**Kick-off: hydraulic brake valve manifold for the mid-range tractor**

Our tractor customer wants one unit that looks after its power brakes and the brakes of a hydraulically braked trailer. Today's loose valves and pipes leak and take too long to fit. We plan 3,000 a year. It is a mid-priced product: cost matters, but not ahead of braking.

**What it must do**
- Keep two brake accumulator circuits charged to at least 25 bar. Neither may exceed 50 bar, even if a valve sticks or trapped oil warms.
- A leak in one circuit must not empty the other. A torn supplementary hose must empty neither, nor stop charging.
- Brake the trailer in proportion to the higher of two pedal pressures: start by 3 bar, reach full braking by 20 bar, and take at most 1.5 cm³ from the pedal circuit. Trailers need 130 to 150 bar at full braking.
- On an electrical signal, brake the trailer gradually, up to at least 30 bar, with no pedal pressed.
- Release the spring-applied parking brake and feed the trailer's supplementary line electrically. Without current, both lines must vent.

**What it connects to**
- Load-sensing pump: 20 to 70 L/min, up to 220 bar, standing 20 bar above its signal. Mineral oil, -20 to 100 °C.
- Flat-faced ports to DIN 3852-1. M18x1.5: pump, tank, trailer. M14x1.5: both accumulators, pedal valve 1, both pedal signals, parking brake, supplementary line. M12x1.5: pedal valve 2, gauge, leak-off. M10x1: load sense.
- Bracket below: four M10 screws on 84 x 76 mm. One M8 thread on the side.
- 12 V, at most 2 A per coil. Sealed four-way connector, plus two 2.8 mm blades for the graded signal.

**Limits**
- 260 x 180 x 140 mm, without hoses and loose leads; 15 kg.
- Valves should come out for service with the unit on its bracket.

Processes and suppliers are open.

**Design reasoning**

**Three pressures in one body**

1. **Load cases.** The pump side sees 220 bar, the accumulator side about 30 bar and the trailer about 140 bar. The faults that size pieces are a stuck charging valve, a torn hose and warming trapped oil.

2. **Three blocks, not one.** The upper block charges, the lower block brakes the trailer, and the rear block holds the pedal piston and two solenoid valves. One block round the same valves would be 193.5 x 110 x 119 mm, 667 cm³ more than the three. At 7.1 g/cm³ that adds 4.7 kg to 13.4 kg and breaks the 15 kg limit. The rear joint also lets the piston and its spring pack in, and its face stops the piston.

3. **Ductile iron, not aluminium.** The spools seal by 0.010 to 0.026 mm of play on diameter. Aluminium grows about 11 millionths per kelvin more than the steel spool. On 16 mm that adds 0.014 mm of play at 100 °C and takes 0.007 mm at -20 °C, most of the smallest fit. Iron follows the steel.

**Charging without cooking the oil**

4. **A reducing spool.** An orifice and a relief valve alone could hold 30 bar, but could burn 15 L/min x 220 bar = 5.5 kW. A 12 mm spool shuts the supply instead. Its spring gives 25 N/mm x 13.5 mm = 338 N after 3 mm of travel, and 338 N / 113 mm² = 30 bar.

5. **A 1.5 mm charging orifice.** With a flow factor of 0.65 it passes about 15 L/min from 220 bar, and 4.7 L/min at the pump's 20 bar margin. The solenoid feed has its own 1 mm orifice, so a torn supplementary hose takes about 2.6 L/min at 30 bar and charging goes on.

6. **A check ball for each circuit.** The solenoid feed for the supplementary line branches off ahead of both, so that hose cannot drain an accumulator. A third check ball stops trailer oil running back when pump pressure dips.

7. **Two reliefs.** Circuit 1 has an adjustable poppet: 25 N on a 3 mm seat is 35 bar. It must pass the whole charging flow if the spool sticks open. Check ball 2 traps warming oil in circuit 2, so a ball there opens at 48 N / 12.6 mm² = 38 bar.

**From 16 bar at the pedal to 140 bar at the trailer**

8. **A 16 mm pilot piston.** Braking at 140 bar, the middle of the range asked for, needs about 320 N at the piston. A 14 mm piston would need 21 bar for that, over the limit. A 20 mm one would take 314 mm² x 5 mm = 1.57 cm³, also over. At 16 mm it is 16 bar and 1.0 cm³.

9. **A 5 mm reaction pin.** Trailer pressure pushes back only on the pin's 19.6 mm², not on the spool's 201 mm². That makes the ratio 10.2 to 1.

10. **Spool edges.** The tank edge shuts after 2 mm and the pump edge opens after 2.5 mm, so the two never join. Two notches in each edge start the flow gently. A 1 mm orifice in the spring chamber's vent damps the spool.

11. **A yielding spring pack sets the maximum.** A relief valve on the trailer line could have to pass 70 L/min at 140 bar, which is 16 kW. Instead, the piston pushes through two springs preloaded to 237 N. After 5 mm it lands on the lower block, and the springs (27.8 N/mm) alone hold the spool. Less the return spring, filling ends at (306 - 37) / 19.6 = 137 bar and venting starts at (320 - 35) / 19.6 = 145 bar. A shim trims this.

12. **Early braking on the same piston.** Its 22 mm head leaves a 179 mm² shoulder. A proportional valve puts up to 7 bar there: (125 - 37 - 9) / 19.6 = 40 bar, with 9 N of seal drag estimated.

**Signals and drains**

13. **Ball shuttles.** One passes the higher pedal pressure. The other sends the higher of reduced and trailer pressure to the pump.

14. **Leak-off kept apart from tank.** Any pressure behind the reducing spool's spring adds bar for bar to the accumulators. Only the trailer therefore dumps through the tank port.

15. **Bought solenoid cartridges, size 08.** Two three-way valves serve the parking brake and supplementary line, and vent both without current. A proportional one serves early braking.

**Making 3,000 a year**

- Blocks: sawn from continuous-cast bar, milled, drilled and tapped, phosphated, then spool bores honed to H5. Most passages are 3 to 8 mm wide, too slender to core in a casting. They are drilled square to the faces, and 19 expanding plugs and a few screwed ones close the open ends. The layout rule is about 3 mm of iron between unlike lines.
- Caps, gauge adapter, relief body: turned from free-cutting steel, with milled flats. The O-ring neck doubles as thread run-out.
- Spools and relief poppet: 100Cr6, turned, hardened and ground.
- Piston, shuttle seats and relief seat: C45, turned; the relief seat is also hardened and ground.
- Reducer's spring seat, spring pack guide and seat, ball stops, relief follower: turned from free-cutting steel.
- Springs: coiled. The two pack springs are wound in opposite hands so that they cannot mesh.
- Bought: cartridges, coils, balls, reaction pin, shims, clip, plugs, orifice screws, bleed screw, seals, screws, lock nut, dowels, connector, low-pressure switches.

**Assembly**

1. Wash the blocks and set the expanding plugs.
2. Lower block: third check valve, load-sense shuttle, thermal relief, orifices, dowels, brake spool, pin, return spring, cap.
3. Shim the spring pack on a tester, clip it together and slide it in from behind.
4. Rear block: shuttle, bleed screw, piston with its rings, three joint rings in the front face. Slide it onto two dowels and fit four M8 screws.
5. Upper block: check valves, plugs, gauge adapter, reducing spool with spring and cap, relief valve.
6. Press eight joint rings into the pockets on top of the lower block, which grip them by 0.2 mm. Lower the upper block and fit three M8 and three M6 screws. One M8 at 24 Nm clamps about 24 / (0.2 x 0.008) = 15 kN; the pump passage pushes the joint apart with 22 MPa x 109 mm² = 2.4 kN.
7. Fit cartridges, coils and harness. Test, shim the reducer, set and lock the relief, fit the shipping plugs, and pack the two low-pressure switches with the unit.

**Check against the brief**

- At least 25 bar in both circuits: met, about 29 bar, which is 30 less some 1 bar for the check springs. Leakage past the shut spool will creep this up to the relief's 35 bar.
- Never above 50 bar: to be tested; estimate 40 bar with the spool stuck open. Warming oil opens the reliefs at 35 and 38 bar.
- Leak in one circuit: met, the other keeps its charge. It cannot recharge, though, while the burst side drains the common supply. Each unit therefore comes with two adjustable low-pressure switches in the box, one for a tee at each accumulator, to warn the driver while the charge left still gives a safe stop. Before release their switching pressure has to be worked out from the accumulators' size, and the buyer has to agree to fit the tees and wire the switches to a warning lamp. They sit on the tractor, so the model does not have them.
- Torn supplementary hose: met for emptying; continued charging, 4.7 against 2.6 L/min, to be tested.
- Trailer at 130 to 150 bar: 137 to 145 bar from the springs. With hot oil and the widest spool play I estimate 133 bar, a thin margin, so to be tested. If it falls short, the pack needs a thicker shim: 0.1 mm adds 1.2 bar.
- Start by 3 bar: (37 + 9) / 201 = 2.3 bar, to be tested because drag is estimated.
- Full braking by 20 bar: met, about 16 bar.
- In proportion to the pedal: 10.2 bar per bar above the start by calculation, to be tested for drag.
- Pedal oil: met, 1.0 of 1.5 cm³.
- Higher pedal pressure governs: met, by the shuttle.
- Electrical braking to 30 bar: 40 bar calculated, to be tested for drag.
- Parking brake and supplementary line fed with current, vented without: met, by a three-way valve each.
- 2 A per coil: met at 12 V, 17 W / 12 V = 1.4 A, or 1.7 A at -20 °C, where copper has 16% less resistance. At a charging system's 14 V the cold coil takes about 2.0 A, which leaves no margin. The buyer has to say whether the limit holds there too; if so, the coils must be weaker.
- Ports, connectors and mounting: met, with three M18, seven M14, three M12 and one M10 port, a four-way connector, two 2.8 mm blades, four M10 threads on 84 x 76 mm and one M8 on the side.
- 220 bar and -20 to 100 °C: to be tested.
- Size: met, 229.5 x 155.5 x 123.5 mm of 260 x 180 x 140 mm, over cap, bleed screw, blades and plugs, without the connector on its loose leads.
- Mass: met, 13.4 of 15 kg.
- Service on the bracket: missed in part. Cartridges, both spools and two check valves come out from outside. The third check valve lies under the mounting face. The piston and spring pack need the rear block off; the load-sense shuttle, thermal relief and three orifices need the upper block off. The mounting drawing asks for an opening of at least 22 mm in the bracket, the width of the spot face, under the third check valve's plug: 16 mm behind the front pair of M10 screws and 33 mm in from the pair on the relief valve's side. Before release the buyer has to answer for both: can the bracket have this opening, and would he or she accept taking off the rear and upper blocks while the lower one stays on the bracket? The bracket is the tractor's, so the model does not have the opening.
- 3,000 a year: bar stock and standard tools suit it, but capacity isn't shown. Machining, assembly and test times per unit have to be worked out before release. Cost: not costed; it needs those times and suppliers' prices.

design.py (build123d, millimetres) builds the pieces and their assembly, and ends with product, the parts list, where each made piece names the folder of its shop programs. Its other words: bodies: what moves as one, the first standing still; joins: how the copies of a body hold; joints: a tree, each at 0 in the pose drawn; after: joints that move first; holds_by: the pair that keeps a setting, or hand, or load; stops: copies that meet at the end of a range; springs: their two ends; order: each copy with the way it comes from, and how far; show: about six seconds of the product at work; comes_out: pulls right out; part_of: the larger machine; yearly: how many are made in a year; spec: the ratings, loads, sizes and flows of such a product; harnesses: wires and cables with their ends, holds and runs, cut to length; tolerances: datums, sizes and fits that matter, by piece. Part 1 of 2:

FILE: design.py
from collections import namedtuple
from math import sqrt, tan, radians
from build123d import *

# Oil lines: P pump, T tank, L leak-off drain, R reduced to 30 bar, S1 and S2 the two accumulator circuits, S solenoid supply,
# B trailer brake, LS load sense, Y pedal pilot, E early braking, PB parking brake, SL supplementary line.

# Blocks
WIDTH, HEIGHT, JOINT = 110, 119, 60
UPPER_LENGTH, LOWER_LENGTH, REAR_LENGTH = 105, 108.5, 85
REAR_SIDE, REAR_HEIGHT = 29, 68
EDGE = 0.6
BLOCKS = {"upper": ((0, 0, JOINT), (UPPER_LENGTH, WIDTH, HEIGHT)),
          "lower": ((0, 0, 0), (LOWER_LENGTH, WIDTH, JOINT)),
          "rear": ((LOWER_LENGTH, REAR_SIDE, 0), (LOWER_LENGTH + REAR_LENGTH, WIDTH, REAR_HEIGHT))}
# Each face: its way out, and its way to the right
FACES = {"front": ((-1, 0, 0), (0, -1, 0)), "back": ((1, 0, 0), (0, 1, 0)), "side": ((0, -1, 0), (1, 0, 0)),
         "far": ((0, 1, 0), (-1, 0, 0)), "top": ((0, 0, 1), (1, 0, 0)), "bottom": ((0, 0, -1), (1, 0, 0))}

# Ports, and the studs of caps and plugs
PITCH, SPOT, PLUG_HEAD, FLUSH_HEAD = 1.5, 0.5, 5, 3
STUD, LONG_STUD, NECK, NECK_UNDER = 11, 14, 3, 2.3
GLAND, CAP_GLAND = (2.1, 1.25, 2.8), (2.7, 1.5, 3)  # over the thread: lead-in, housing, and its depth, for the cone of ISO 6149
STUD_RINGS = {12: (9.3, 2.2), 14: (11.3, 2.2), 18: (15.3, 2.2), 20: (17.3, 2.2), 22: (19.3, 2.2), 30: (27.3, 2.4)}
SHIPPING_RINGS, SHIPPING_REBATE = {12: (15, 1.5), 18: (23, 1.5)}, 1.2
FACE_CORD, FACE_GLAND, FACE_GRIP = 2, 1.5, 0.2  # O-rings between the blocks, gripped by their pockets
STACK_SINK, REAR_SINK, EXPANDER_SINK = 19, 10, 0.5  # depth of screw heads and drilling plugs
DOWEL_D, DOWEL, DOWEL_IN, DOWEL_PRESS, DOWEL_PLAY = 6, 16, 10, 0.02, 0.03
# Orifice screws. At 220 bar the charging orifice passes 15 l/min, which the relief takes; at the pump's 20 bar margin
# it passes 5 l/min, more than the 2.7 that a torn supplementary hose loses through its own.
JET_THREAD, JET_LENGTH, JET_SINK, CHARGE_JET, JET = 6, 6, 0.5, 1.5, 1
POINT, LEAD = tan(radians(31)), tan(radians(60))  # a 118 degree drill's point and a 30 degree lead-in, by their radius
TIPS = {"drill": POINT, "sink": 1, "seat": 1, "lead": LEAD}

# Reducing valve: 340 N on a 12 mm spool is 30 bar
REDUCER = (57, 80)
CAP_D, CAP_BODY, CAP_LENGTH, CAP_AF, CAP_CORNERS = 40, 25.5, 36.5, 30, 33.5
CAP_THREAD, CAP_STUD, CAP_BORE, CAP_FLOOR = 30, 16, 22, 30  # the thread catches before the spring does
REDUCER_D, REDUCER_FLOOR, REDUCER_LENGTH, REDUCER_STROKE = 12, 23, 58, 4.5
REDUCER_NECK, REDUCER_GROOVES = (7, 21.5, 37), (9, 13, 17, 41, 46, 51)
REDUCER_SENSE = 29  # cross hole that leads R behind the spool
HEAD_D, HEAD, HEAD_PILOT, HEAD_NECK = 19, 4, 5, (8, 0, 5.5)  # the spool's own head carries the spring
SEAT_D, SEAT_FLANGE, SEAT_STEM = 21, 2, 12.5
SEAT_LENGTH = REDUCER_FLOOR - SPOT + CAP_FLOOR - HEAD - HEAD_PILOT - REDUCER_STROKE
REDUCER_SHIM, SHIM = (14, 20), 1  # DIN 988, chosen on test: 0.1 mm is 0.2 bar

# Trailer brake valve: a 16 mm pilot against a 5 mm reaction pin is 10.2 to 1
BRAKE = (76, 27)
LOW_D, LOW_HEAD, LOW_AF = 27, 4, 24
LOW_THREAD, LOW_BORE, LOW_FLOOR = 20, 13, 0.5
BRAKE_D, BRAKE_FRONT, BRAKE_LENGTH, BRAKE_STROKE = 16, 17, 58, 5
BRAKE_NECK, BRAKE_GROOVES, BRAKE_SENSE = (10, 19.5, 41), (3, 5.5, 10, 47, 52), 24
NOTCH_D, NOTCH, NOTCHES = 3, 1.2, (19.5, 40.5)  # metering notches: T shuts after 2 mm, P opens after 2.5
P_GALLERY, B_GALLERY, T_GALLERY, GALLERY_D, GALLERY_WIDTH = 28, 43.5, 61.5, 20, 9
PIN_D, PIN_LENGTH, PIN_BORE = 5, 24, 14
GUIDE_D, GUIDE_FLANGE, GUIDE_STEM, GUIDE_TAIL = 17, 2, 6.5, 3
LIMITER_LENGTH, LIMITER_STROKE, WASHER, WASHER_HOLE = 34, 4, 2.5, 6.7
SHROUD_D, SHROUD_BORE, SHROUD = 15, 12, 4  # the seat's collar guards the clip and centres the pack in the piston
LIMITER_SHIM = (11, 17)  # DIN 988, chosen on a spring tester before the pack goes in: 313 N at 2.75 mm is 140 bar
CLIP_D, CLIP, CLIP_GROOVE = 5, 0.7, 0.8  # DIN 6799
CLIP_AT = GUIDE_FLANGE + LIMITER_LENGTH + WASHER
PISTON_D, PISTON_HEAD, PILOT_D, PISTON_LENGTH, PIP_D, PIP = 22, 18, 16, 46.5, 5, 3
PISTON_POCKET, MOUTH = (SHROUD_D + 0.25, GUIDE_TAIL + LIMITER_STROKE), 0.4
PISTON_RINGS = {"head": (PISTON_D, 17.1, 11), "tail": (PILOT_D, 11.1, 36.5)}  # bore, root and place of the ISO 7425-1 grooves
PISTON_GROOVE, PISTON_CORD, SLIPPER, SLIPPER_WIDTH = 2.2, 1.78, 0.9, 2  # PTFE slippers on O-rings drag about 9 N
SPOOL_PLAY, PIN_PLAY, CARTRIDGE_PLAY, PLAY, NECK_FILLET = 0.01, 0.02, 0.04, 0.05, 1.5
BALANCE_WIDTH, BALANCE_DEPTH, SENSE_D, DAMPING_D = 0.8, 0.4, 3, 1.5
SPIGOT_D, SPIGOT, SOCKET_D, SOCKET = 4, 8, 4.1, 9  # centre the limiter pack on the spool

# Gauge adapter
M1 = (30, 103)
ADAPTER_D, ADAPTER_HEAD, ADAPTER_AF, ADAPTER_PORT, ADAPTER_SPOT, COLLAR = 30, 7, 27, 12, 25, 1
ADAPTER_THREAD = 22

# Relief valve: 25 N on a 3 mm seat is 35 bar; it passes the whole charging flow if the reducing spool sticks open
RELIEF = (45.5, 104)
RELIEF_D, RELIEF_HEAD, RELIEF_AF, ADJUSTER_D = 19, 15.5, 17, 6
RELIEF_THREAD, RELIEF_SHANK, RELIEF_NOSE_D, RELIEF_NOSE, RELIEF_LENGTH = 14, 10.5, 11.5, 6, 29
RELIEF_BORE, FOLLOWER_BORE, RELIEF_ROOF, RELIEF_HOLES = 7.14, 6.35, 5.5, ((3, -21.5), (2, -13))  # bores of 9/32 and 1/4 inch
TAPER_FROM, TAPER_TO = 18, 20  # leads the follower's O-ring from the wide bore into the narrow one
SCREW_FLOOR, SCREW_GAP, UNDERCUT_D, UNDERCUT, PUSH_HOLE = 7.5, 0.5, 6.2, 2, 3.2  # the screw lands on this floor at 38 bar
NOSE_RING, NOSE_GROOVE, NOSE_MOUTH = (10, 1), 1.5, 8
ORIFICE, RELIEF_SEAT_D, RELIEF_SEAT, PRESS = 3, 7.6, 5, 0.02  # the oil presses the seat home, and the cavity's floor traps it
POPPET_NECK, POPPET_GUIDE, POPPET_LENGTH, POPPET_LIFT, RELIEF_STEM_D = 4.5, 8.5, 12, 2, 3
FOLLOWER, FOLLOWER_Z, FOLLOWER_STEM, FOLLOWER_RING, FOLLOWER_GROOVE, ADJUSTER = 6, -2.5, 7.5, (4.7, 1), 1.5, 16
SCREW_TIP = SCREW_FLOOR + SCREW_GAP

# Check valves, on lapped 90 degree seats
CHECK_BALL, CHECK_SEAT, CHECK_CONE, CHECK_LIFT, CHECK_SHORT, CHECK_LONG = 11, 7, 9, 3.5, 28.5, 36
BALL_RISE = CHECK_BALL / sqrt(2) - CHECK_CONE / 2
CHECK_WIRE, CHECK_COIL, STOP_D, STOP_BASE, STOP_STEM_D = 0.6, 7.6, 12, 1.5, 6
STOP_STEM = CHECK_SHORT - STUD - STOP_BASE - CHECK_LIFT - CHECK_BALL / 2 - BALL_RISE
LONG_STOP_D, LONG_STOP_FOOT, LONG_STOP_STEP = 16, 4, 10  # its foot is guided by the core of the M18 hole
LONG_STOP_BASE = STOP_BASE + (CHECK_LONG - LONG_STUD) - (CHECK_SHORT - STUD)
BALL_IN_COIL = (CHECK_BALL - sqrt(CHECK_BALL ** 2 - (CHECK_COIL - 2 * CHECK_WIRE) ** 2)) / 2

# Shuttles: one passes the higher pedal pressure to the piston, the other the higher of R and B to the pump's LS line
SHUTTLE, SHUTTLE_FROM, LS_SHUTTLE, LS_FROM = (92, 30), 31, (43.5, 43), 11  # place, and depth of the steel seat's face
SHUTTLE_BALL, SHUTTLE_HOLE, CHAMBER_D, CHAMBER = 6, 4, 7.5, 8
INSERT_THREAD, INSERT_LENGTH, INSERT_NOSE_D, INSERT_NOSE, INSERT_SLOT = 10, 9, 8.6, 3, 1.5
SHUTTLE_RISE = sqrt(SHUTTLE_BALL ** 2 - SHUTTLE_HOLE ** 2) / 2

# Thermal relief of circuit S2: 48 N on a 4 mm shuttle seat is 38 bar
THERMAL, THERMAL_STOP, THERMAL_BORE, THERMAL_FLOOR, THERMAL_WIRE, THERMAL_COIL = (53, 23), 15.5, 5.5, 34, 1, 5.2
THERMAL_BALL = LS_FROM + SHUTTLE_RISE
THERMAL_LIFT = THERMAL_STOP - THERMAL_BALL - sqrt(SHUTTLE_BALL ** 2 - THERMAL_BORE ** 2) / 2
THERMAL_SPRING = THERMAL_FLOOR - THERMAL_BALL - sqrt(SHUTTLE_BALL ** 2 - (THERMAL_COIL - 2 * THERMAL_WIRE) ** 2) / 2

# Solenoid valves, in three-way cavities of size 08 (3/4-16 UNF)
PARK, LINE, EARLY = (83.5, 101), (171.5, 52), (134.5, 52)
UNF, UNF_PITCH, OUTER_PORT, WORK_PORT, SOLENOID_STROKE = 19.05, 1.588, 15.5, 29.5, 4.5
CARTRIDGE_RINGS, CARTRIDGE_CORD = ((13, 22), (11.4, 37)), 1.78  # groove root and depth
UNF_RING = (16.36, 2.2)  # AS568-908
COIL_D, COIL_LENGTH, COIL_AT, TUBE_D, COIL_NUT, LEAD_OUT = 36.5, 36.5, 8, 12.7, 5.5, 37
CARTRIDGE_AF, EARLY_FLANGE = 22.2, 1.8
CAN_START, CAN_END, COVER, PAD, COVER_TURN = 12, 45.5, 6, 1.5, -45
BLADES = ((9.5, -2.5), (9.5, 2.5))
RECEPTACLE = Plane(Location((114, -22, 84), (113, -51, 40)))
CRIMP_DEPTH, LEAD_DEPTH = 15, 8  # where the wires end in the receptacle and the coils

# Springs: wire, outside, active coils, free and fitted length
SPRINGS = {"Reducing spring": (3.2, 20, 9, 56, SEAT_LENGTH + REDUCER_STROKE + HEAD_PILOT - SEAT_FLANGE - SHIM),
           "Return spring": (1.2, 12, 4.5, 23.5, BRAKE_FRONT - SPOT - LOW_FLOOR),
           "Outer limiter spring": (2.5, 16, 7, 41.5, LIMITER_LENGTH - SHIM),
           "Inner limiter spring": (1.4, 10, 13, 42.5, LIMITER_LENGTH),  # wound left-handed, so that the two cannot mesh
           "Relief spring": (0.8, 5.9, 8.5, 19.7, RELIEF_LENGTH - RELIEF_SEAT - POPPET_GUIDE + FOLLOWER_Z),
           "Thermal spring": (THERMAL_WIRE, THERMAL_COIL, 12, 22.4, THERMAL_SPRING),
           "Check spring": (CHECK_WIRE, CHECK_COIL, 3, 11.5, STOP_STEM + CHECK_LIFT + BALL_IN_COIL)}

# A hole is a row of steps, each measured from the face; extra is a tap's pitch or a gallery's width
Step = namedtuple("Step", "how d depth extra", defaults=[0])


def drill(d, depth):
    return [Step("drill", d, depth)]


def reamed(d, depth):
    return [Step("flat", round(4 * d - 1) / 4, depth), Step("ream", d, depth - 0.5)]


def lead(d, depth):
    return [Step("lead", d, depth)]


def tapped(d, pitch, depth):
    return [Step("drill", round(d - pitch, 1), depth + 3 * pitch), Step("sink", d + 0.6, 0), Step("tap", d, depth, pitch)]


def stud_hole(d, spot, core, sunk, pitch, length):
    """Spot face, core and thread; the tap goes 1.5 pitches past a stud of this length."""
    return [Step("pocket", spot, sunk), Step("flat", round(d - pitch, 1), sunk + max(core, length + 3 * pitch)),
            Step("tap", d, sunk + length + 1.5 * pitch, pitch)]


def port(d, spot, core=0, pitch=PITCH, length=12):
    """Flat-faced port, DIN 3852-1 form X."""
    return stud_hole(d, spot, core, SPOT, pitch, length) + [Step("sink", d + 0.6, SPOT)]


def sealed(d, spot, core=0, sunk=SPOT, pitch=PITCH, length=STUD, gland=GLAND):
    """Port for a stud with an O-ring in its neck."""
    wide, over, depth = gland
    return stud_hole(d, spot, core, sunk, pitch, length) + [Step("pocket", d + over, sunk + depth)] + lead(d + wide, sunk)


def face_seal(bore):
    return [Step("pocket", bore + 2 * FACE_CORD - FACE_GRIP, FACE_GLAND)]


def dowel_hole(play, length):
    return reamed(DOWEL_D + play, length + 1.5) + [Step("sink", DOWEL_D + 0.6, 0)]


def ball_seat(floor, depth):
    return reamed(CHECK_SEAT, depth) + [Step("seat", CHECK_CONE, floor)]


def insert_hole(face, floor):
    """Thread and shoulder for a shuttle seat, and the ball's chamber under it."""
    return [Step("flat", INSERT_THREAD - 1, face), Step("tap", INSERT_THREAD, face - 1.5, 1), Step("flat", CHAMBER_D, floor)]


def shuttle_hole(face):
    return insert_hole(face, face + CHAMBER) + reamed(SHUTTLE_HOLE, face + CHAMBER + 3)


def jet_hole(floor, depth):
    return drill(JET_THREAD - 1, depth) + [Step("tap", JET_THREAD, floor + JET_SINK + JET_LENGTH + 1.5, 1)]


CAVITY = sealed(UNF, 26, 18.5, pitch=UNF_PITCH) + lead(17, 19) + reamed(15.875, 33) + lead(15.3, 33) + reamed(14.29, 43.5)
# Stepped, so that the follower's O-ring passes the outlet holes unsqueezed
RELIEF_INSIDE = drill(6.9, TAPER_FROM + 0.5) + [Step("ream", RELIEF_BORE, TAPER_FROM)] + reamed(FOLLOWER_BORE, RELIEF_LENGTH + RELIEF_ROOF)
SCREWS_M8 = ((9, 9), (66, 9), (9, 101))
SCREWS_M6 = ((95.5, 9), (67.5, 103), (88.5, 103))
SCREWS_REAR = ((38, 9), (87, 9), (38, 32), (93, 52))
DOWELS_TOP, DOWELS_REAR = ((9, 30), (78, 100)), ((51, 9), (63, 53))
MOUNTS = [(x, y) for x in (12, 96) for y in (23, 99)]
LS_CROSS, L_CROSS, TOP_PORTS = (43.5, 46), 79.5, 23
P_RISER, RELIEF_DRAIN, R_LINE, LS_PORT, LS_FLOOR = 59.5, (21, 97), (43, 78.5), (10, 16), 11.5
# Passages between the lower and the upper block: place, bore of the O-ring, steps upward, steps downward
CROSSINGS = {"P": ((P_RISER, REDUCER[0]), 8, drill(5, 28), jet_hole(FACE_GLAND, 19)),
             "S": ((96, R_LINE[0]), 8, drill(4, 19), jet_hole(FACE_GLAND, 15.5)),
             "spool vent": ((15, 81), 8, drill(4, 27), jet_hole(FACE_GLAND, 12) + drill(4, 28)),  # its orifice damps the brake spool
             "relief L": ((L_CROSS, RELIEF_DRAIN[0] + 0.5), 8, drill(5, 38), drill(5, 17)),
             "spring L": ((T_GALLERY, 81), 8, drill(5, 26.5), drill(5, 10)),
             "park L": ((UPPER_LENGTH - OUTER_PORT, 80), 8, drill(5, 37), drill(6, 29)),
             "R": (LS_SHUTTLE, 12, drill(4, 21), shuttle_hole(LS_FROM) + drill(3, 31)),
             "S2": (THERMAL, 12, drill(4, 19), insert_hole(LS_FROM, THERMAL_STOP) + [Step("flat", THERMAL_BORE, THERMAL_FLOOR)])}
L_LINE, S_LINE, P_LINE = (78, 50), (REAR_SIDE + OUTER_PORT, 44.5), (56, 41)
E_RISER, SL_RISER = 136, 171.5
FR = (37, 30.5)

# name: face, place on it (the other two of x, y, z), steps; all depths and what lies behind caps and plugs
HOLES = {"upper": {
    "A1": ("top", (TOP_PORTS, 76), port(14, 22, core=17.5)),
    "F1": ("top", (TOP_PORTS, 50.5), port(14, 22, core=17.5)),
    "A2": ("top", (27, 14.5), port(14, 22)),
    "A2 drop": ("top", (27, 17.5), drill(5, 29)),
    "check 1": ("top", (45, 45), sealed(14, 22, CHECK_SHORT) + ball_seat(SPOT + CHECK_SHORT, 40)),
    "check 2": ("side", (47, 78.5), sealed(18, 25, length=LONG_STUD) + lead(14, 19)
                + [Step("flat", 12.5, SPOT + CHECK_LONG)] + ball_seat(SPOT + CHECK_LONG, 56)),
    "relief": ("side", RELIEF, sealed(RELIEF_THREAD, 22, 23) + lead(12.2, 23.5) + reamed(RELIEF_NOSE_D, 31) + drill(5, 42)),
    "F2": ("side", (24.5, 71), port(12, 20) + drill(6, 30)),
    "S2 cross": ("side", (27, 90), sealed(12, 17.3, sunk=FLUSH_HEAD) + drill(6, 30)),
    "bracket": ("side", (81, 84.5), tapped(8, 1.25, 10)),
    "reducer": ("front", REDUCER, sealed(CAP_THREAD, 41, length=CAP_STUD, gland=CAP_GLAND)
                + [Step("flat", CAP_BORE, REDUCER_FLOOR), Step("hone", REDUCER_D, 92)]),
    "M1": ("front", M1, sealed(ADAPTER_THREAD, 30.5) + drill(8, TOP_PORTS)),
    "spring drain": ("front", (83, 86.5), drill(4, T_GALLERY)),
    "PB line": ("front", (91, 76), drill(5, 77)),
    "S2 line": ("front", (29.5, 83), drill(5, 46)),
    "park": ("back", PARK, CAVITY + drill(6, UPPER_LENGTH - TOP_PORTS)),
    "S1 plug": ("back", (35, 104), sealed(18, 25, length=LONG_STUD)),
    "S1 line": ("back", (37, 100.5), drill(6, 81)),
    "reducer plug": ("back", REDUCER, sealed(14, 22)),
    "relief drain": ("back", RELIEF_DRAIN, drill(5, 63)),
    "R line": ("back", R_LINE, drill(4, 60)),
    "S1 cross": ("far", (TOP_PORTS, PARK[1]), drill(7, 78)),
    "spring cross": ("far", (20.8, 86.5), drill(4, 46)),
    "PB": ("far", (50, 76), port(14, 22, core=18.5)),
    "S2 riser": ("bottom", (26, 29.5), drill(5, 29)),
    "PB riser": ("bottom", (UPPER_LENGTH - WORK_PORT, 88.5), drill(5, 39)),
    **{f"{name} up": ("bottom", p, up) for name, (p, _, up, _) in CROSSINGS.items()},
    **{f"dowel hole {p}": ("bottom", p, dowel_hole(DOWEL_PLAY, DOWEL - DOWEL_IN)) for p in DOWELS_TOP},
    **{f"M8 {p}": ("top", p, [Step("flat", 14, STACK_SINK)] + drill(9, 61)) for p in SCREWS_M8},
    **{f"M6 {p}": ("top", p, [Step("flat", 11, STACK_SINK)] + drill(6.6, 61)) for p in SCREWS_M6},
}, "lower": {
    "FR": ("front", FR, port(18, 30) + drill(10, B_GALLERY + 2)),
    "brake": ("front", BRAKE, sealed(LOW_THREAD, 28, BRAKE_FRONT) + [Step("hone", BRAKE_D, 72)]
              + [Step("gallery", GALLERY_D, x + GALLERY_WIDTH / 2, GALLERY_WIDTH) for x in (P_GALLERY, T_GALLERY)]),
    "MFR": ("side", (29.5, FR[1]), sealed(14, 24) + drill(6, FR[0])),
    "LS cross": ("side", LS_CROSS, [Step("flat", 6, 12)] + drill(4, 41)),
    "L cross": ("side", (L_CROSS, 54), drill(6, L_LINE[0])),
    "limiter": ("back", BRAKE, [Step("flat", 18.5, 39)]),
    "L line": ("back", L_LINE, drill(8, 49)),
    "S line": ("back", S_LINE, drill(5, 14)),
    "P line": ("back", P_LINE, drill(8, 79)),
    "thermal drain": ("back", (THERMAL[1], 44), drill(4, LOWER_LENGTH - THERMAL[0])),
    "LS": ("back", LS_PORT, port(10, 16, pitch=1, length=8) + jet_hole(LS_FLOOR, 22) + drill(4, 66)),
    "P": ("far", (P_GALLERY, 45), port(18, 26) + drill(10, 55)),
    "T": ("far", (T_GALLERY, 24), port(18, 26) + drill(8, 30)),
    "L": ("far", (93, 34), port(12, 20) + drill(8, 31)),  # piped to tank on its own, so that the trailer's dump cannot reach it
    "P cross": ("far", (P_GALLERY, 22), drill(8, 53)),  # behind the lifted ball of check 3, which stays guided all round
    "B cross": ("far", (B_GALLERY, BRAKE[1]), drill(8, WIDTH - FR[0])),
    "LS riser": ("bottom", (LS_CROSS[0], LS_PORT[0]), drill(5, LS_CROSS[1])),
    "check 3": ("bottom", (P_GALLERY, P_LINE[0]), sealed(14, 22, CHECK_SHORT, SPOT + PLUG_HEAD)
                + ball_seat(SPOT + PLUG_HEAD + CHECK_SHORT, 44)),  # its plug lies under the mounting face
    **{f"{name} down": ("top", p, face_seal(ring) + down) for name, (p, ring, _, down) in CROSSINGS.items()},
    **{f"dowel {p}": (face, p, dowel_hole(-DOWEL_PRESS, DOWEL_IN))
       for face, places in (("top", DOWELS_TOP), ("back", DOWELS_REAR)) for p in places},
    **{f"M8 thread {p}": ("top", p, tapped(8, 1.25, 17.5)) for p in SCREWS_M8},
    **{f"M6 thread {p}": ("top", p, tapped(6, 1, 12)) for p in SCREWS_M6},
    **{f"rear thread {p}": ("back", p, tapped(8, 1.25, 17.5)) for p in SCREWS_REAR},
    **{f"mount {p}": ("bottom", p, tapped(10, 1.5, 18)) for p in MOUNTS},
}, "rear": {
    "line": ("side", LINE, CAVITY + drill(7, L_LINE[0] - REAR_SIDE)),
    "early": ("side", EARLY, CAVITY + drill(7, L_LINE[0] - REAR_SIDE)),
    "pilot": ("front", BRAKE, face_seal(25) + lead(PISTON_D + 1.5, FACE_GLAND) + reamed(PISTON_D, 30)
              + lead(PILOT_D + 1.5, 30) + reamed(PILOT_D, BRAKE_STROKE + PISTON_LENGTH)),
    "rear L line": ("front", L_LINE, face_seal(10) + drill(8, 64)),
    "rear S line": ("front", S_LINE, face_seal(8) + drill(6, 60)),
    "E riser": ("bottom", (E_RISER, REAR_SIDE + WORK_PORT), drill(5, 47)),
    "E cross": ("far", (E_RISER, 36.5), drill(4, 52)),  # at the bore's crown: air leaves through the early valve
    "SL riser": ("bottom", (SL_RISER, REAR_SIDE + WORK_PORT), drill(5, 47)),
    "SL": ("back", (REAR_SIDE + WORK_PORT, 26), port(14, 22) + drill(6, 23)),
    "Y1": ("back", SHUTTLE, port(14, 22) + shuttle_hole(SHUTTLE_FROM) + drill(3, 70)),
    "Y2": ("far", (123, SHUTTLE[1]), port(14, 22, core=18)),
    # Leads from the shuttle to the piston along the crowns of both chambers
    "bleed": ("far", (158, 33.5), [Step("flat", 7, 11), Step("tap", 8, 9, 1)] + drill(3, 32)),
    **{f"dowel hole {p}": ("front", p, dowel_hole(DOWEL_PLAY, DOWEL - DOWEL_IN)) for p in DOWELS_REAR},
    **{f"rear screw {p}": ("back", p, [Step("flat", 14, REAR_SINK)] + drill(9, REAR_LENGTH + 2)) for p in SCREWS_REAR},
}}
EXPANDERS = {4: ["spring drain", "R line", "spring cross", "thermal drain", "E cross"],
             5: ["PB line", "S2 line", "S2 riser", "PB riser", "relief drain", "LS riser", "E riser", "SL riser"],
             6: ["LS cross", "L cross"], 7: ["S1 cross"], 8: ["P line", "P cross", "B cross"]}
JETS = {"S down": FACE_GLAND, "spool vent down": FACE_GLAND, "LS": LS_FLOOR}
SHUTTLES = {"Y1": SHUTTLE_FROM, "R down": LS_FROM}
PLUGS_M14, PLUGS_M18 = ["check 1", "check 3", "reducer plug", "MFR"], ["check 2", "S1 plug"]
CHECKS = {"check 1": CHECK_SHORT, "check 2": CHECK_LONG, "check 3": CHECK_SHORT}
SOLENOIDS = {"park": 180, "line": 90, "early": COVER_TURN}
BLOCK_OF = {name: block for block in HOLES for name in HOLES[block]}
UP, DOWN = (Align.CENTER, Align.CENTER, Align.MIN), (Align.CENTER, Align.CENTER, Align.MAX)


def mouth(name):
    """The plane of a hole's mouth, z outward."""
    face, place, _ = HOLES[BLOCK_OF[name]][name]
    way, right = FACES[face]
    axis = [abs(v) for v in way].index(1)
    origin = list(place)
    origin.insert(axis, BLOCKS[BLOCK_OF[name]][way[axis] > 0][axis])
    return Plane(tuple(origin), x_dir=right, z_dir=way)


def inside(name, depth, turn=0):
    return mouth(name).location * Location((0, 0, -depth), (0, 0, turn))


def seated(name, z=0, turn=0):
    """On a hole's axis, z above its spot face."""
    return inside(name, HOLES[BLOCK_OF[name]][name][2][0].depth - z, turn)


def inward(name, depth):
    return inside(name, depth) * Rot(180, 0, 0)


def section(*points):
    """Half the section of a round piece, from (diameter, z) points."""
    with BuildSketch(Plane.XZ) as half:
        with BuildLine():
            Polyline([(d / 2, z) for d, z in points], close=True)
        make_face()
    return half.sketch


def band(root, z0, z1, outside=50):
    return section((root, z0), (outside, z0), (outside, z1), (root, z1))


def stud(d, length=STUD):
    """A threaded stud under z = 0, from its tip to its O-ring neck."""
    return [(d - 2, -length), (d, 1 - length), (d, -NECK), (d - NECK_UNDER, -NECK), (d - NECK_UNDER, 0)]


def round_hexagon(af, z):
    with BuildSketch(Plane.XY.offset(z)) as waste:
        Circle(af)
        RegularPolygon(af / 2, 6, major_radius=False, mode=Mode.SUBTRACT)
    return waste.sketch


def hole_shape(steps):
    with BuildPart() as p:
        with BuildSketch(Plane.XZ):
            for how, d, depth, extra in steps:
                r, top = d / 2, extra - depth if how == "gallery" else 1
                tip = TIPS.get(how, 0) * r
                Polygon((0, -depth - tip), (r, -depth), (r, top), (0, top), align=None)
        revolve(axis=Axis.Z)
    return p.part


def drilled_block(block):
    low, high = map(Vector, BLOCKS[block])
    holes = [inside(name, 0) * hole_shape(steps) for name, (_, _, steps) in HOLES[block].items()]
    with BuildPart() as p:
        with Locations(low):
            Box(*(high - low), align=Align.MIN)
        chamfer(p.edges(), EDGE)
        add(holes, mode=Mode.SUBTRACT)
    return p.part


def make_upper_block():
    return drilled_block("upper")


def make_lower_block():
    return drilled_block("lower")


def make_rear_block():
    return drilled_block("rear")


def make_spring_cap():
    with BuildPart() as p:
        revolve(section((0, CAP_FLOOR), (CAP_BORE, CAP_FLOOR), (CAP_BORE, -CAP_STUD), *stud(CAP_THREAD, CAP_STUD), (CAP_D, 0),
                        (CAP_D, CAP_BODY - 1.5), (CAP_D - 3, CAP_BODY), (CAP_CORNERS, CAP_BODY),
                        (CAP_CORNERS, CAP_LENGTH - 1.2), (CAP_AF - 0.5, CAP_LENGTH), (0, CAP_LENGTH)), Axis.Z)
        extrude(round_hexagon(CAP_AF, CAP_BODY), CAP_LENGTH, mode=Mode.SUBTRACT)
    return p.part


def make_low_cap():
    with BuildPart() as p:
        revolve(section((0, -LOW_FLOOR), (LOW_BORE, -LOW_FLOOR), (LOW_BORE, -STUD), *stud(LOW_THREAD), (LOW_D, 0),
                        (LOW_D, LOW_HEAD - 0.6), (LOW_AF - 0.5, LOW_HEAD), (0, LOW_HEAD)), Axis.Z)
        extrude(round_hexagon(LOW_AF, SPOT), LOW_HEAD, mode=Mode.SUBTRACT)
    return p.part


def make_gauge_adapter():
    floor = ADAPTER_HEAD - SPOT
    with BuildPart() as p:  # port M12x1.5, DIN 3852-1
        revolve(section((ADAPTER_PORT, -STUD), *stud(ADAPTER_THREAD), (ADAPTER_D, 0), (ADAPTER_D, ADAPTER_HEAD - 1),
                        (ADAPTER_AF - 0.5, ADAPTER_HEAD), (ADAPTER_SPOT, ADAPTER_HEAD), (ADAPTER_SPOT, floor),
                        (ADAPTER_PORT + 0.6, floor), (ADAPTER_PORT, floor - 0.3)), Axis.Z)
        extrude(round_hexagon(ADAPTER_AF, COLLAR), ADAPTER_HEAD, mode=Mode.SUBTRACT)
    return p.part


def spool(bore, length, neck, grooves):
    with BuildPart() as p:
        Cylinder((bore - SPOOL_PLAY) / 2, length, align=UP)
        chamfer(p.edges().filter_by(GeomType.CIRCLE), 0.3)
        revolve(band(*neck), Axis.Z, mode=Mode.SUBTRACT)
        fillet(p.edges().filter_by(GeomType.CIRCLE).group_by(SortBy.RADIUS)[0], NECK_FILLET)
        for z in grooves:  # even out the pressure round the lands
            revolve(band(bore - 2 * BALANCE_DEPTH, z, z + BALANCE_WIDTH), Axis.Z, mode=Mode.SUBTRACT)
    return p.part


def make_reducing_spool():
    with BuildPart() as p:
        add(spool(REDUCER_D, REDUCER_LENGTH, REDUCER_NECK, REDUCER_GROOVES))
        with BuildSketch(Plane.XZ), Locations((HEAD_NECK[0] / 2, 0)):  # run-out for the grinding wheel
            RectangleRounded(REDUCER_D, HEAD_NECK[2], NECK_FILLET, align=Align.MIN)
        revolve(axis=Axis.Z, mode=Mode.SUBTRACT)
        revolve(section((0, 0), (HEAD_D, 0), (HEAD_D, -HEAD), (SEAT_STEM + 1, -HEAD), (SEAT_STEM, -HEAD - 0.5),
                        (SEAT_STEM, 1.5 - HEAD - HEAD_PILOT), (SEAT_STEM - 3, -HEAD - HEAD_PILOT), (0, -HEAD - HEAD_PILOT)), Axis.Z)
        with Locations((0, 0, REDUCER_LENGTH)):
            Hole(SENSE_D / 2, REDUCER_LENGTH - REDUCER_SENSE + 1)
        with Locations(Location((0, 0, REDUCER_SENSE), (90, 0, 0))):
            Hole(DAMPING_D / 2)
    return p.part


def make_brake_spool():
    with BuildPart() as p:
        add(spool(BRAKE_D, BRAKE_LENGTH, BRAKE_NECK, BRAKE_GROOVES))
        Hole((PIN_D + PIN_PLAY) / 2, PIN_BORE)
        Hole((PIN_D - 0.2) / 2, PIN_BORE + 0.5)
        Hole(SENSE_D / 2, BRAKE_SENSE + 1)
        with Locations((0, 0, BRAKE_LENGTH)):
            CounterSinkHole(SOCKET_D / 2, SOCKET_D / 2 + MOUTH, SOCKET, 90)
        with Locations(Location((0, 0, BRAKE_SENSE), (90, 0, 0))):
            Hole(DAMPING_D / 2)
        with Locations(*[Location((0, side * BRAKE_D / 2, z), (90, 0, 0)) for side in (-1, 1) for z in NOTCHES]):
            Cylinder(NOTCH_D / 2, 2 * NOTCH, mode=Mode.SUBTRACT)
    return p.part


def make_spring_seat():
    with BuildPart() as p:  # it lies on the cap's floor; its stem guides the spring and stops the spool
        revolve(section((0, 0), (SEAT_D - 2, 0), (SEAT_D, 1), (SEAT_D, SEAT_FLANGE), (SEAT_STEM, SEAT_FLANGE),
                        (SEAT_STEM, SEAT_LENGTH - 1), (SEAT_STEM - 2, SEAT_LENGTH), (0, SEAT_LENGTH)), Axis.Z)
    return p.part


def make_limiter_guide():
    with BuildPart() as p:
        revolve(section((0, -SPIGOT), (SPIGOT_D - 2, -SPIGOT), (SPIGOT_D, 1.5 - SPIGOT), (SPIGOT_D, 0), (0, 0)), Axis.Z)
        Cylinder(GUIDE_D / 2, GUIDE_FLANGE, align=UP)
        Cylinder(GUIDE_STEM / 2, CLIP_AT + GUIDE_TAIL, align=UP)
        revolve(band(CLIP_D, CLIP_AT + CLIP - CLIP_GROOVE, CLIP_AT + CLIP), Axis.Z, mode=Mode.SUBTRACT)
    return p.part


def make_limiter_seat():
    with BuildPart() as p:
        revolve(section((WASHER_HOLE, 0), (GUIDE_D, 0), (GUIDE_D, WASHER), (SHROUD_D, WASHER), (SHROUD_D, WASHER + SHROUD - 1.5),
                        (SHROUD_D - 2, WASHER + SHROUD), (SHROUD_BORE, WASHER + SHROUD), (SHROUD_BORE, WASHER), (WASHER_HOLE, WASHER)), Axis.Z)
    return p.part


def make_pilot_piston():
    head, tail, end = PISTON_D - PLAY, PILOT_D - PLAY, PISTON_LENGTH - PIP
    with BuildPart() as p:  # Y acts on its tail, E on its shoulder
        revolve(section((0, 0), (head, 0), (head, PISTON_HEAD - 0.5), (head - 1, PISTON_HEAD), (tail, PISTON_HEAD), (tail, end - 0.5),
                        (tail - 1, end), (PIP_D, end), (PIP_D, PISTON_LENGTH), (0, PISTON_LENGTH)), Axis.Z)
        with Locations(Rot(180, 0, 0)):
            CounterSinkHole(PISTON_POCKET[0] / 2, PISTON_POCKET[0] / 2 + MOUTH, PISTON_POCKET[1], 90)
        for _, root, z in PISTON_RINGS.values():
            revolve(band(root, z - PISTON_GROOVE / 2, z + PISTON_GROOVE / 2), Axis.Z, mode=Mode.SUBTRACT)
    return p.part


def make_shuttle_seat():
    with BuildPart() as p:
        revolve(section((SHUTTLE_HOLE, 0), (INSERT_NOSE_D, 0), (INSERT_NOSE_D, INSERT_NOSE), (INSERT_THREAD, INSERT_NOSE + 0.7),
                        (INSERT_THREAD, INSERT_LENGTH), (SHUTTLE_HOLE, INSERT_LENGTH)), Axis.Z)
        with Locations((0, 0, INSERT_LENGTH)):
            Box(2 * INSERT_THREAD, INSERT_SLOT, INSERT_SLOT, align=DOWN, mode=Mode.SUBTRACT)
    return p.part


def make_ball_stop():
    with BuildPart() as p:  # it stands on the plug and carries the spring
        Cylinder(STOP_D / 2, STOP_BASE, align=DOWN)
        Cylinder(STOP_STEM_D / 2, STOP_STEM, align=UP)
    return p.part


def make_long_ball_stop():
    with BuildPart() as p:
        Cylinder(LONG_STOP_STEP / 2, LONG_STOP_BASE, align=DOWN)
        Cylinder(STOP_STEM_D / 2, STOP_STEM, align=UP)
        with Locations((0, 0, -LONG_STOP_BASE)):
            Cylinder(LONG_STOP_D / 2, LONG_STOP_FOOT, align=UP)
    return p.part


def make_relief_body():
    nose, tip = RELIEF_NOSE_D - PLAY, -RELIEF_LENGTH
    with BuildPart() as p:
        revolve(section((PUSH_HOLE, tip), (nose - 1, tip), (nose, tip + 0.8), (nose, tip + RELIEF_NOSE), (RELIEF_SHANK, tip + RELIEF_NOSE),
                        (RELIEF_SHANK, -STUD), *stud(RELIEF_THREAD), (RELIEF_D, 0), (RELIEF_D, RELIEF_HEAD - 0.8),
                        (RELIEF_AF - 0.5, RELIEF_HEAD), (ADJUSTER_D, RELIEF_HEAD), (ADJUSTER_D, SCREW_FLOOR), (PUSH_HOLE, SCREW_FLOOR)), Axis.Z)
        revolve(band(0, SCREW_FLOOR, SCREW_FLOOR + UNDERCUT, UNDERCUT_D), Axis.Z, mode=Mode.SUBTRACT)
        extrude(round_hexagon(RELIEF_AF, COLLAR), RELIEF_HEAD, mode=Mode.SUBTRACT)
        revolve(band(NOSE_RING[0], tip + (RELIEF_NOSE - NOSE_GROOVE) / 2, tip + (RELIEF_NOSE + NOSE_GROOVE) / 2), Axis.Z, mode=Mode.SUBTRACT)
        with Locations(Location((0, 0, tip), (180, 0, 0))):
            add(hole_shape(RELIEF_INSIDE + lead(NOSE_MOUTH, 0)), mode=Mode.SUBTRACT)
            Hole(RELIEF_SEAT_D / 2, RELIEF_SEAT)
        with Locations((0, 0, tip + TAPER_FROM)):
            Cone(RELIEF_BORE / 2, FOLLOWER_BORE / 2, TAPER_TO - TAPER_FROM, align=UP, mode=Mode.SUBTRACT)
        for d, z in RELIEF_HOLES:
            with Locations(Location((0, 0, z), (90, 0, 0))):
                Hole(d / 2)
    return p.part


def make_relief_seat():
    with BuildPart() as p:
        Cylinder((RELIEF_SEAT_D + PRESS) / 2, RELIEF_SEAT, align=UP)
        Hole(ORIFICE / 2)
    return p.part


def make_relief_poppet():
    guide = RELIEF_BORE - 2 * PLAY
    with BuildPart() as p:  # its cone meets the seat at z = 0
        revolve(section((0, -1), (ORIFICE - 2, -1), (ORIFICE + 2, 1), (ORIFICE + 2, POPPET_NECK), (guide, POPPET_NECK), (guide, POPPET_GUIDE),
                        (RELIEF_STEM_D + 1, POPPET_GUIDE), (RELIEF_STEM_D, POPPET_GUIDE + 0.5), (RELIEF_STEM_D, POPPET_LENGTH),
                        (0, POPPET_LENGTH)), Axis.Z)
    return p.part


def make_relief_follower():
    with BuildPart() as p:
        Cylinder((FOLLOWER_BORE - PLAY) / 2, FOLLOWER, align=UP)
        Cylinder(RELIEF_STEM_D / 2, FOLLOWER_STEM, align=DOWN)
        Cylinder(RELIEF_STEM_D / 2, SCREW_TIP - FOLLOWER_Z, align=UP)  # reaches through the roof to the screw
        revolve(band(FOLLOWER_RING[0], (FOLLOWER - FOLLOWER_GROOVE) / 2, (FOLLOWER + FOLLOWER_GROOVE) / 2), Axis.Z, mode=Mode.SUBTRACT)
    return p.part


def make_spring(name):
    wire, outside, _, _, fitted = SPRINGS[name]
    with BuildPart() as p:
        Cylinder(outside / 2, fitted, align=UP)
        Hole(outside / 2 - wire)
    return p.part


# Bought parts
def make_socket_plug(d, head, height, key, length=STUD):
    with BuildPart() as p:  # stud end ISO 6149-2
        revolve(section((0, -length), *stud(d, length), (head, 0), (head, height - 0.6), (head - 1.5, height), (0, height)), Axis.Z)
        with BuildSketch(Plane.XY.offset(height)):
            RegularPolygon(key / 2, 6, major_radius=False, rotation=20)
        extrude(amount=-6, mode=Mode.SUBTRACT)
        revolve(section((0, height), (1.2 * key, height), (0, height - 0.35 * key)), Axis.Z, mode=Mode.SUBTRACT)
    return p.part


def make_shipping_plug(d, flange, af, height):
    with BuildPart() as p:
        Cylinder(flange / 2, 4, align=UP)
        fillet(p.edges().sort_by(Axis.Z)[-1], 1)
        with BuildSketch():
            RegularPolygon(af / 2, 6, major_radius=False)
        extrude(amount=height)
        revolve(band(d - 5, -9, 0, d), Axis.Z)
        revolve(band(SHIPPING_RINGS[d][0], 0, SHIPPING_REBATE), Axis.Z, mode=Mode.SUBTRACT)
        with Locations((0, 0, height)):
            Box(af / 4, af / 4, 7, align=DOWN, mode=Mode.SUBTRACT)
            with PolarLocations(0, 2, angular_range=180):
                Box(0.85 * af, af / 7, 2.5, align=DOWN, mode=Mode.SUBTRACT)
    return p.part


def make_expander(d):
    with BuildPart() as p:  # it slips into its drilling, and its pin then swages the sleeve into the wall
        Cylinder(d / 2, d + 0.5, align=DOWN)
        chamfer(p.edges().sort_by(Axis.Z)[-1], 0.3)
        Hole(d / 4, d / 3)
    return p.part


def make_orifice(bore):
    with BuildPart() as p:
        add(make_screw(JET_THREAD, JET_LENGTH, 0, 3))
        Hole(bore / 2)
    return p.part


def make_dowel():
    with BuildPart() as p:
        Cylinder(DOWEL_D / 2, DOWEL, align=UP)
        chamfer(p.edges().filter_by(GeomType.CIRCLE), 0.6)
    return p.part


def make_cartridge():
    with BuildPart() as p:
        revolve(section((6.5, -41), (14.2, -41), (14.2, -33.5), (12.5, -33.5), (12.5, -25), (15.8, -25), (15.8, -19), (14, -19), (14, -STUD),
                        *stud(UNF), (25, 0), (25, COIL_AT), (TUBE_D, COIL_AT), (TUBE_D, COIL_AT + COIL_LENGTH + COIL_NUT),
                        (TUBE_D - 1.2, COIL_AT + COIL_LENGTH + COIL_NUT + 0.6), (0, COIL_AT + COIL_LENGTH + COIL_NUT + 0.6),
                        (0, 25 + SOLENOID_STROKE), (8, 25 + SOLENOID_STROKE), (8, -33), (6.5, -33)), Axis.Z)
        extrude(round_hexagon(CARTRIDGE_AF, COLLAR), COIL_AT, mode=Mode.SUBTRACT)
        for root, depth in CARTRIDGE_RINGS:
            revolve(band(root, -depth - 1.2, -depth + 1.2), Axis.Z, mode=Mode.SUBTRACT)
        with Locations(*[Location((0, 0, SPOT - depth), turn) for depth in (OUTER_PORT, WORK_PORT) for turn in ((90, 0, 0), (0, 90, 0))]):
            Hole(1.5)
    return p.part


def make_cartridge_spool():
    with BuildPart() as p:
        revolve(band(2.5, -33, 25, 8 - CARTRIDGE_PLAY), Axis.Z)
        revolve(band(4.5, -29.5, -13), Axis.Z, mode=Mode.SUBTRACT)
    return p.part


def make_coil_moulding():
    with BuildPart() as p:
        with BuildSketch(Plane.XY.offset(COIL_LENGTH / 2)):
            Polygon((29.5, 0), (29.5, 8), (22.5, 8), (17.5, 13.5), (6.5, 15.7), (6.5, 0), align=None)
            mirror(about=Plane.XZ)
        extrude(amount=13, both=True)
        chamfer(p.edges().filter_by(Axis.Y).group_by(Axis.X)[-1], 3)
        fillet(p.edges(), 0.6)
        with Locations(Plane.YZ * Pos(0, COIL_LENGTH / 2)):
            Box(13, 16, 32, align=UP)
            Box(11, 6, LEAD_OUT, align=UP)
        fillet(p.edges().filter_by(Axis.X).group_by(Axis.X)[-1], 2)
        with Locations(*[Location((26, y, COIL_LENGTH / 2 + 6), (90, 0, 0)) for y in (-8, 8)]):  # dimples on the shoulders
            Cylinder(0.8, 0.8, mode=Mode.SUBTRACT)
        with Locations((0, 0, 2)):
            Cylinder(COIL_D / 2 - 1.5, COIL_LENGTH - 4, align=UP)
        Hole(TUBE_D / 2 + 0.1)
        with BuildSketch(Plane.YZ.offset(LEAD_OUT)), Locations((0, COIL_LENGTH / 2)):
            SlotOverall(8, 4.4)
        extrude(amount=-LEAD_DEPTH, mode=Mode.SUBTRACT)
    return p.part


def make_coil_can():
    with BuildPart() as p:
        Cylinder(COIL_D / 2, COIL_LENGTH, align=UP)
        fillet(p.edges().filter_by(GeomType.CIRCLE), 0.5)
        Hole(TUBE_D / 2 + 0.1)
        for z in (1.6, COIL_LENGTH - 2):  # seams of the end plates
            revolve(band(COIL_D - 1, z, z + 0.4), Axis.Z, mode=Mode.SUBTRACT)
        with Locations((0, 0, COIL_LENGTH / 2)):
            Cylinder(COIL_D / 2 - 1.5, COIL_LENGTH - 4, mode=Mode.SUBTRACT)
        with Locations((COIL_D / 2, 0, COIL_LENGTH / 2)):  # window and butt seam
            Box(24, COIL_D, 26.4, mode=Mode.SUBTRACT)
            Box(24, 1, COIL_LENGTH - 4, mode=Mode.SUBTRACT)
        with Locations(*[(0, y, z) for y in (-14, 14) for z in (0, COIL_LENGTH)]):
            Box(4, 3.5, 4, mode=Mode.SUBTRACT)
    return p.part


def make_proportional_valve():
    with BuildPart() as p:
        add(make_cartridge())
        split(bisect_by=Plane.XY.offset(CAN_END), keep=Keep.BOTTOM)
        revolve(section((10, 0.7), (32, 0.7), (32, EARLY_FLANGE), (25, EARLY_FLANGE), (25, CAN_START), (10, CAN_START)), Axis.Z)
        extrude(round_hexagon(CARTRIDGE_AF, EARLY_FLANGE), CAN_START, mode=Mode.SUBTRACT)  # 10 mm of flats for an open spanner
        revolve(section((10, CAN_START), (34, CAN_START), (35, CAN_START + 0.5), (35, CAN_END - 6), (33, CAN_END - 5),
                        (29, CAN_END - 5), (29, CAN_END), (10, CAN_END)), Axis.Z)
    return p.part


def make_terminal_cover():
    with BuildPart() as p:
        Cylinder(13.5, COVER, align=UP)
        fillet(p.edges().sort_by(Axis.Z)[-1], 0.8)
        with BuildSketch(Plane.XY.offset(COVER)):
            Circle(11.8)
            Circle(3, mode=Mode.SUBTRACT)
            with PolarLocations(0, 3, 0, 180):
                Rectangle(27, 1.4, mode=Mode.SUBTRACT)
            Polygon((0, 0), (6, -14.5), (15, 0), (6, 14.5), align=None, mode=Mode.SUBTRACT)
        extrude(amount=-4, mode=Mode.SUBTRACT)
        with BuildSketch(), Locations((8.5, 0)):
            RectangleRounded(10, 16, 3)
        extrude(amount=COVER + PAD)
        with Locations((0, 0, COVER), (5.8, 0, COVER + PAD)):
            Hole(1.6, 4)
        with Locations((0, 0, COVER + PAD)), Locations(*BLADES):
            add(make_blade(), mode=Mode.SUBTRACT)
    return p.part


def make_blade():
    with BuildPart() as p:
        with Locations((0, 0, -4)):
            Box(2.8, 0.8, 11, align=UP)
        chamfer(p.edges().filter_by(Axis.Y).group_by(Axis.Z)[-1], 0.9)
    return p.part

def make_receptacle():
    with BuildPart() as p:
        for size, z, length in ((17.5, 0, 6), (15, 0, 24), (16, 22, 21)):
            with BuildSketch(Plane.XY.offset(z)):
                RectangleRounded(size, size - 3, 3)
            extrude(amount=length)
        with BuildSketch(Plane.XY.offset(20)), Locations((-1, -7.5)):  # latch hood, with its guide rib
            RectangleRounded(13, 8, 2)
            with Locations((6.5, -3)):
                Rectangle(3, 1.6)
        extrude(amount=23)
        with Locations((0, 6.5, 0)):  # slide for a mounting clip
            Box(9, 2, 20, align=UP)
        with Locations((0, 7.5, 0)):
            Box(4.5, 1.4, 11, align=UP, mode=Mode.SUBTRACT)
        with Locations((-3.6, 7.5, 0), (3.6, 7.5, 0)):  # slots beside it, and its catch
            Box(0.8, 2, 3, align=UP, mode=Mode.SUBTRACT)
        with Locations((0, 7.5, 13)):
            Box(4, 0.6, 5, align=UP)
        with Locations((-8, 0, 7)):  # side rib
            Box(2.5, 4, 16, align=UP)
        with BuildSketch(Plane.XY.offset(43)):
            RectangleRounded(14, 11, 2)
            with Locations((6.5, -2), (0, -5.5)):  # keys
                Rectangle(1.6, 2, mode=Mode.SUBTRACT)
            with Locations((-1, -8.5)):
                RectangleRounded(11, 4, 1)
        extrude(amount=-19, mode=Mode.SUBTRACT)
        with BuildSketch():
            RectangleRounded(13, 10, 2)
        extrude(amount=CRIMP_DEPTH, mode=Mode.SUBTRACT)
        with Locations((0, 0, 24)), GridLocations(4.2, 4.2, 2, 2):
            Cylinder(0.5, 10, align=UP)
    return p.part


def make_coil_nut():
    with BuildPart() as p:
        revolve(section((TUBE_D, 0), (18.5, 0), (21.5, 0.8), (21.5, COIL_NUT - 0.8), (18.5, COIL_NUT), (TUBE_D, COIL_NUT)), Axis.Z)
        extrude(round_hexagon(19, 0), COIL_NUT, mode=Mode.SUBTRACT)
    return p.part


def make_lock_nut():
    with BuildPart() as p:
        revolve(section((ADJUSTER_D, 0), (9.6, 0), (11.3, 0.5), (11.3, 4.5), (9.6, 5), (9.6, 6), (8.2, 6.4), (8.2, 7.5), (9.6, 7.5),
                        (9.6, 9.2), (ADJUSTER_D, 9.2)), Axis.Z)
        fillet(p.edges().filter_by(GeomType.CIRCLE).group_by(Axis.Z)[-1], 0.8)
        extrude(round_hexagon(10, 0), 6, mode=Mode.SUBTRACT)
    return p.part


def make_screw(d, length, head, key):
    with BuildPart() as p:
        Cylinder(d / 2, length, align=DOWN)
        if head:
            Cylinder(head / 2, d, align=UP)
        with BuildSketch(p.faces().sort_by(Axis.Z)[-1]):
            RegularPolygon(key / 2, 6, major_radius=False)
        extrude(amount=-0.55 * d, mode=Mode.SUBTRACT)
    return p.part


def make_bleed_screw():
    with BuildPart() as p:  # its cone meets the seat at z = 0
        revolve(section((0, -1), (1, -1), (6, 1.5), (6, 4), (8, 5), (8, 14), (9, 14), (9, 19), (5, 19), (5, 22), (6.5, 23), (5, 26),
                        (2, 26), (2, 2), (0, 2)), Axis.Z)
        extrude(round_hexagon(8, 14), 5, mode=Mode.SUBTRACT)
        with Locations(Location((0, 0, 3), (90, 0, 0))):
            Hole(0.75)
    return p.part


def make_clip():
    with BuildPart() as p:
        revolve(band(CLIP_D, 0, CLIP, 11), Axis.Z)
        with Locations((5, 0)):
            Box(10, 4.1, 2, mode=Mode.SUBTRACT)
    return p.part


def make_shim(bore, outside):
    with BuildPart() as p:
        revolve(band(bore, 0, SHIM, outside), Axis.Z)
    return p.part


def make_slipper(bore):
    with BuildPart() as p:
        revolve(band(bore - 2 * SLIPPER, -SLIPPER_WIDTH / 2, SLIPPER_WIDTH / 2, bore), Axis.Z)
    return p.part


def make_ring(bore, cord):
    """An O-ring as stretched onto its groove, before it is squeezed."""
    return Torus((bore + cord) / 2, cord / 2)


def neck_ring(name, d):
    return seated(name, -GLAND[2] / 2) * make_ring(d - NECK_UNDER, STUD_RINGS.get(d, UNF_RING)[1])


def face_ring(name, bore):
    return inside(name, FACE_GLAND / 2) * make_ring(bore, FACE_CORD)


def crossings(bore):
    return [f"{name} down" for name in CROSSINGS if CROSSINGS[name][1] == bore]


def piston_groove(end):
    return inside("pilot", BRAKE_STROKE + PISTON_RINGS[end][2])


def check_spring_seat(name):
    return seated(name, CHECK_SHORT - CHECKS[name] - STUD - STOP_BASE) * Rot(180, 0, 0)


GUIDE_X = BRAKE_FRONT + BRAKE_LENGTH
POPPET_Z = RELIEF_SEAT - RELIEF_LENGTH
# Where each spring stands, and the bodies at its two ends
SPRING_SEATS = {"Reducing spring-1": (inside("reducer", REDUCER_FLOOR - HEAD), "reducer", "frame"),
                "Return spring-1": (inside("brake", BRAKE_FRONT), "spool", "frame"),
                "Outer limiter spring-1": (inward("brake", GUIDE_X + GUIDE_FLANGE + SHIM), "spool", "piston"),
                "Inner limiter spring-1": (inward("brake", GUIDE_X + GUIDE_FLANGE), "spool", "piston"),
                "Relief spring-1": (seated("relief", POPPET_Z + POPPET_GUIDE), "poppet", "adjuster"),
                "Thermal spring-1": (inside("S2 down", THERMAL_FLOOR), "frame", "thermal"),
                **{f"Check spring-{n}": (check_spring_seat(name), "frame", name) for n, name in enumerate(CHECKS, 1)}}


def spring(copy):
    return SPRING_SEATS[copy][0] * make_spring(copy[:-2])


if __name__ == "__main__":
    cartridge, cartridge_spool, can, moulding = make_cartridge(), make_cartridge_spool(), make_coil_can(), make_coil_moulding()
    coils = [seated(name, COIL_AT, SOLENOIDS[name]) for name in ("park", "line")]
    assembly = Compound(children=[
        Location() * make_lower_block(),  # Lower block-1
        Location() * make_upper_block(),  # Upper block-1
        Location() * make_rear_block(),  # Rear block-1
        *[seated(f"M8 {p}") * make_screw(8, 55, 13, 6) for p in SCREWS_M8],  # Stack screw M8
        *[seated(f"M6 {p}") * make_screw(6, 50, 10, 5) for p in SCREWS_M6],  # Stack screw M6
        *[seated(f"rear screw {p}") * make_screw(8, 90, 13, 6) for p in SCREWS_REAR],  # Rear screw
        *[inside(f"dowel {p}", DOWEL_IN) * make_dowel() for p in DOWELS_TOP + DOWELS_REAR],  # Dowel
        *[face_ring(name, 8) for name in crossings(8) + ["rear S line"]],  # Joint ring
        *[face_ring(name, 12) for name in crossings(12)],  # Seat joint ring
        face_ring("rear L line", 10),  # Tank joint ring-1
        face_ring("pilot", 25),  # Pilot joint ring-1
        inside("P down", FACE_GLAND + JET_SINK) * make_orifice(CHARGE_JET),  # Charging orifice-1
        *[inside(name, floor + JET_SINK) * make_orifice(JET) for name, floor in JETS.items()],  # Orifice

        seated("reducer", turn=27) * make_spring_cap(),  # Spring cap-1
        neck_ring("reducer", CAP_THREAD),  # Ring M30-1
        inward("reducer", REDUCER_FLOOR) * make_reducing_spool(),  # Reducing spool-1
        inward("reducer", SPOT - CAP_FLOOR) * make_spring_seat(),  # Spring seat-1
        inward("reducer", SPOT - CAP_FLOOR + SEAT_FLANGE) * make_shim(*REDUCER_SHIM),  # Reducer shim-1
        spring("Reducing spring-1"),  # Reducing spring-1

        seated("brake", turn=13) * make_low_cap(),  # Low cap-1
        neck_ring("brake", LOW_THREAD),  # Ring M20-1
        inward("brake", BRAKE_FRONT) * make_brake_spool(),  # Brake spool-1
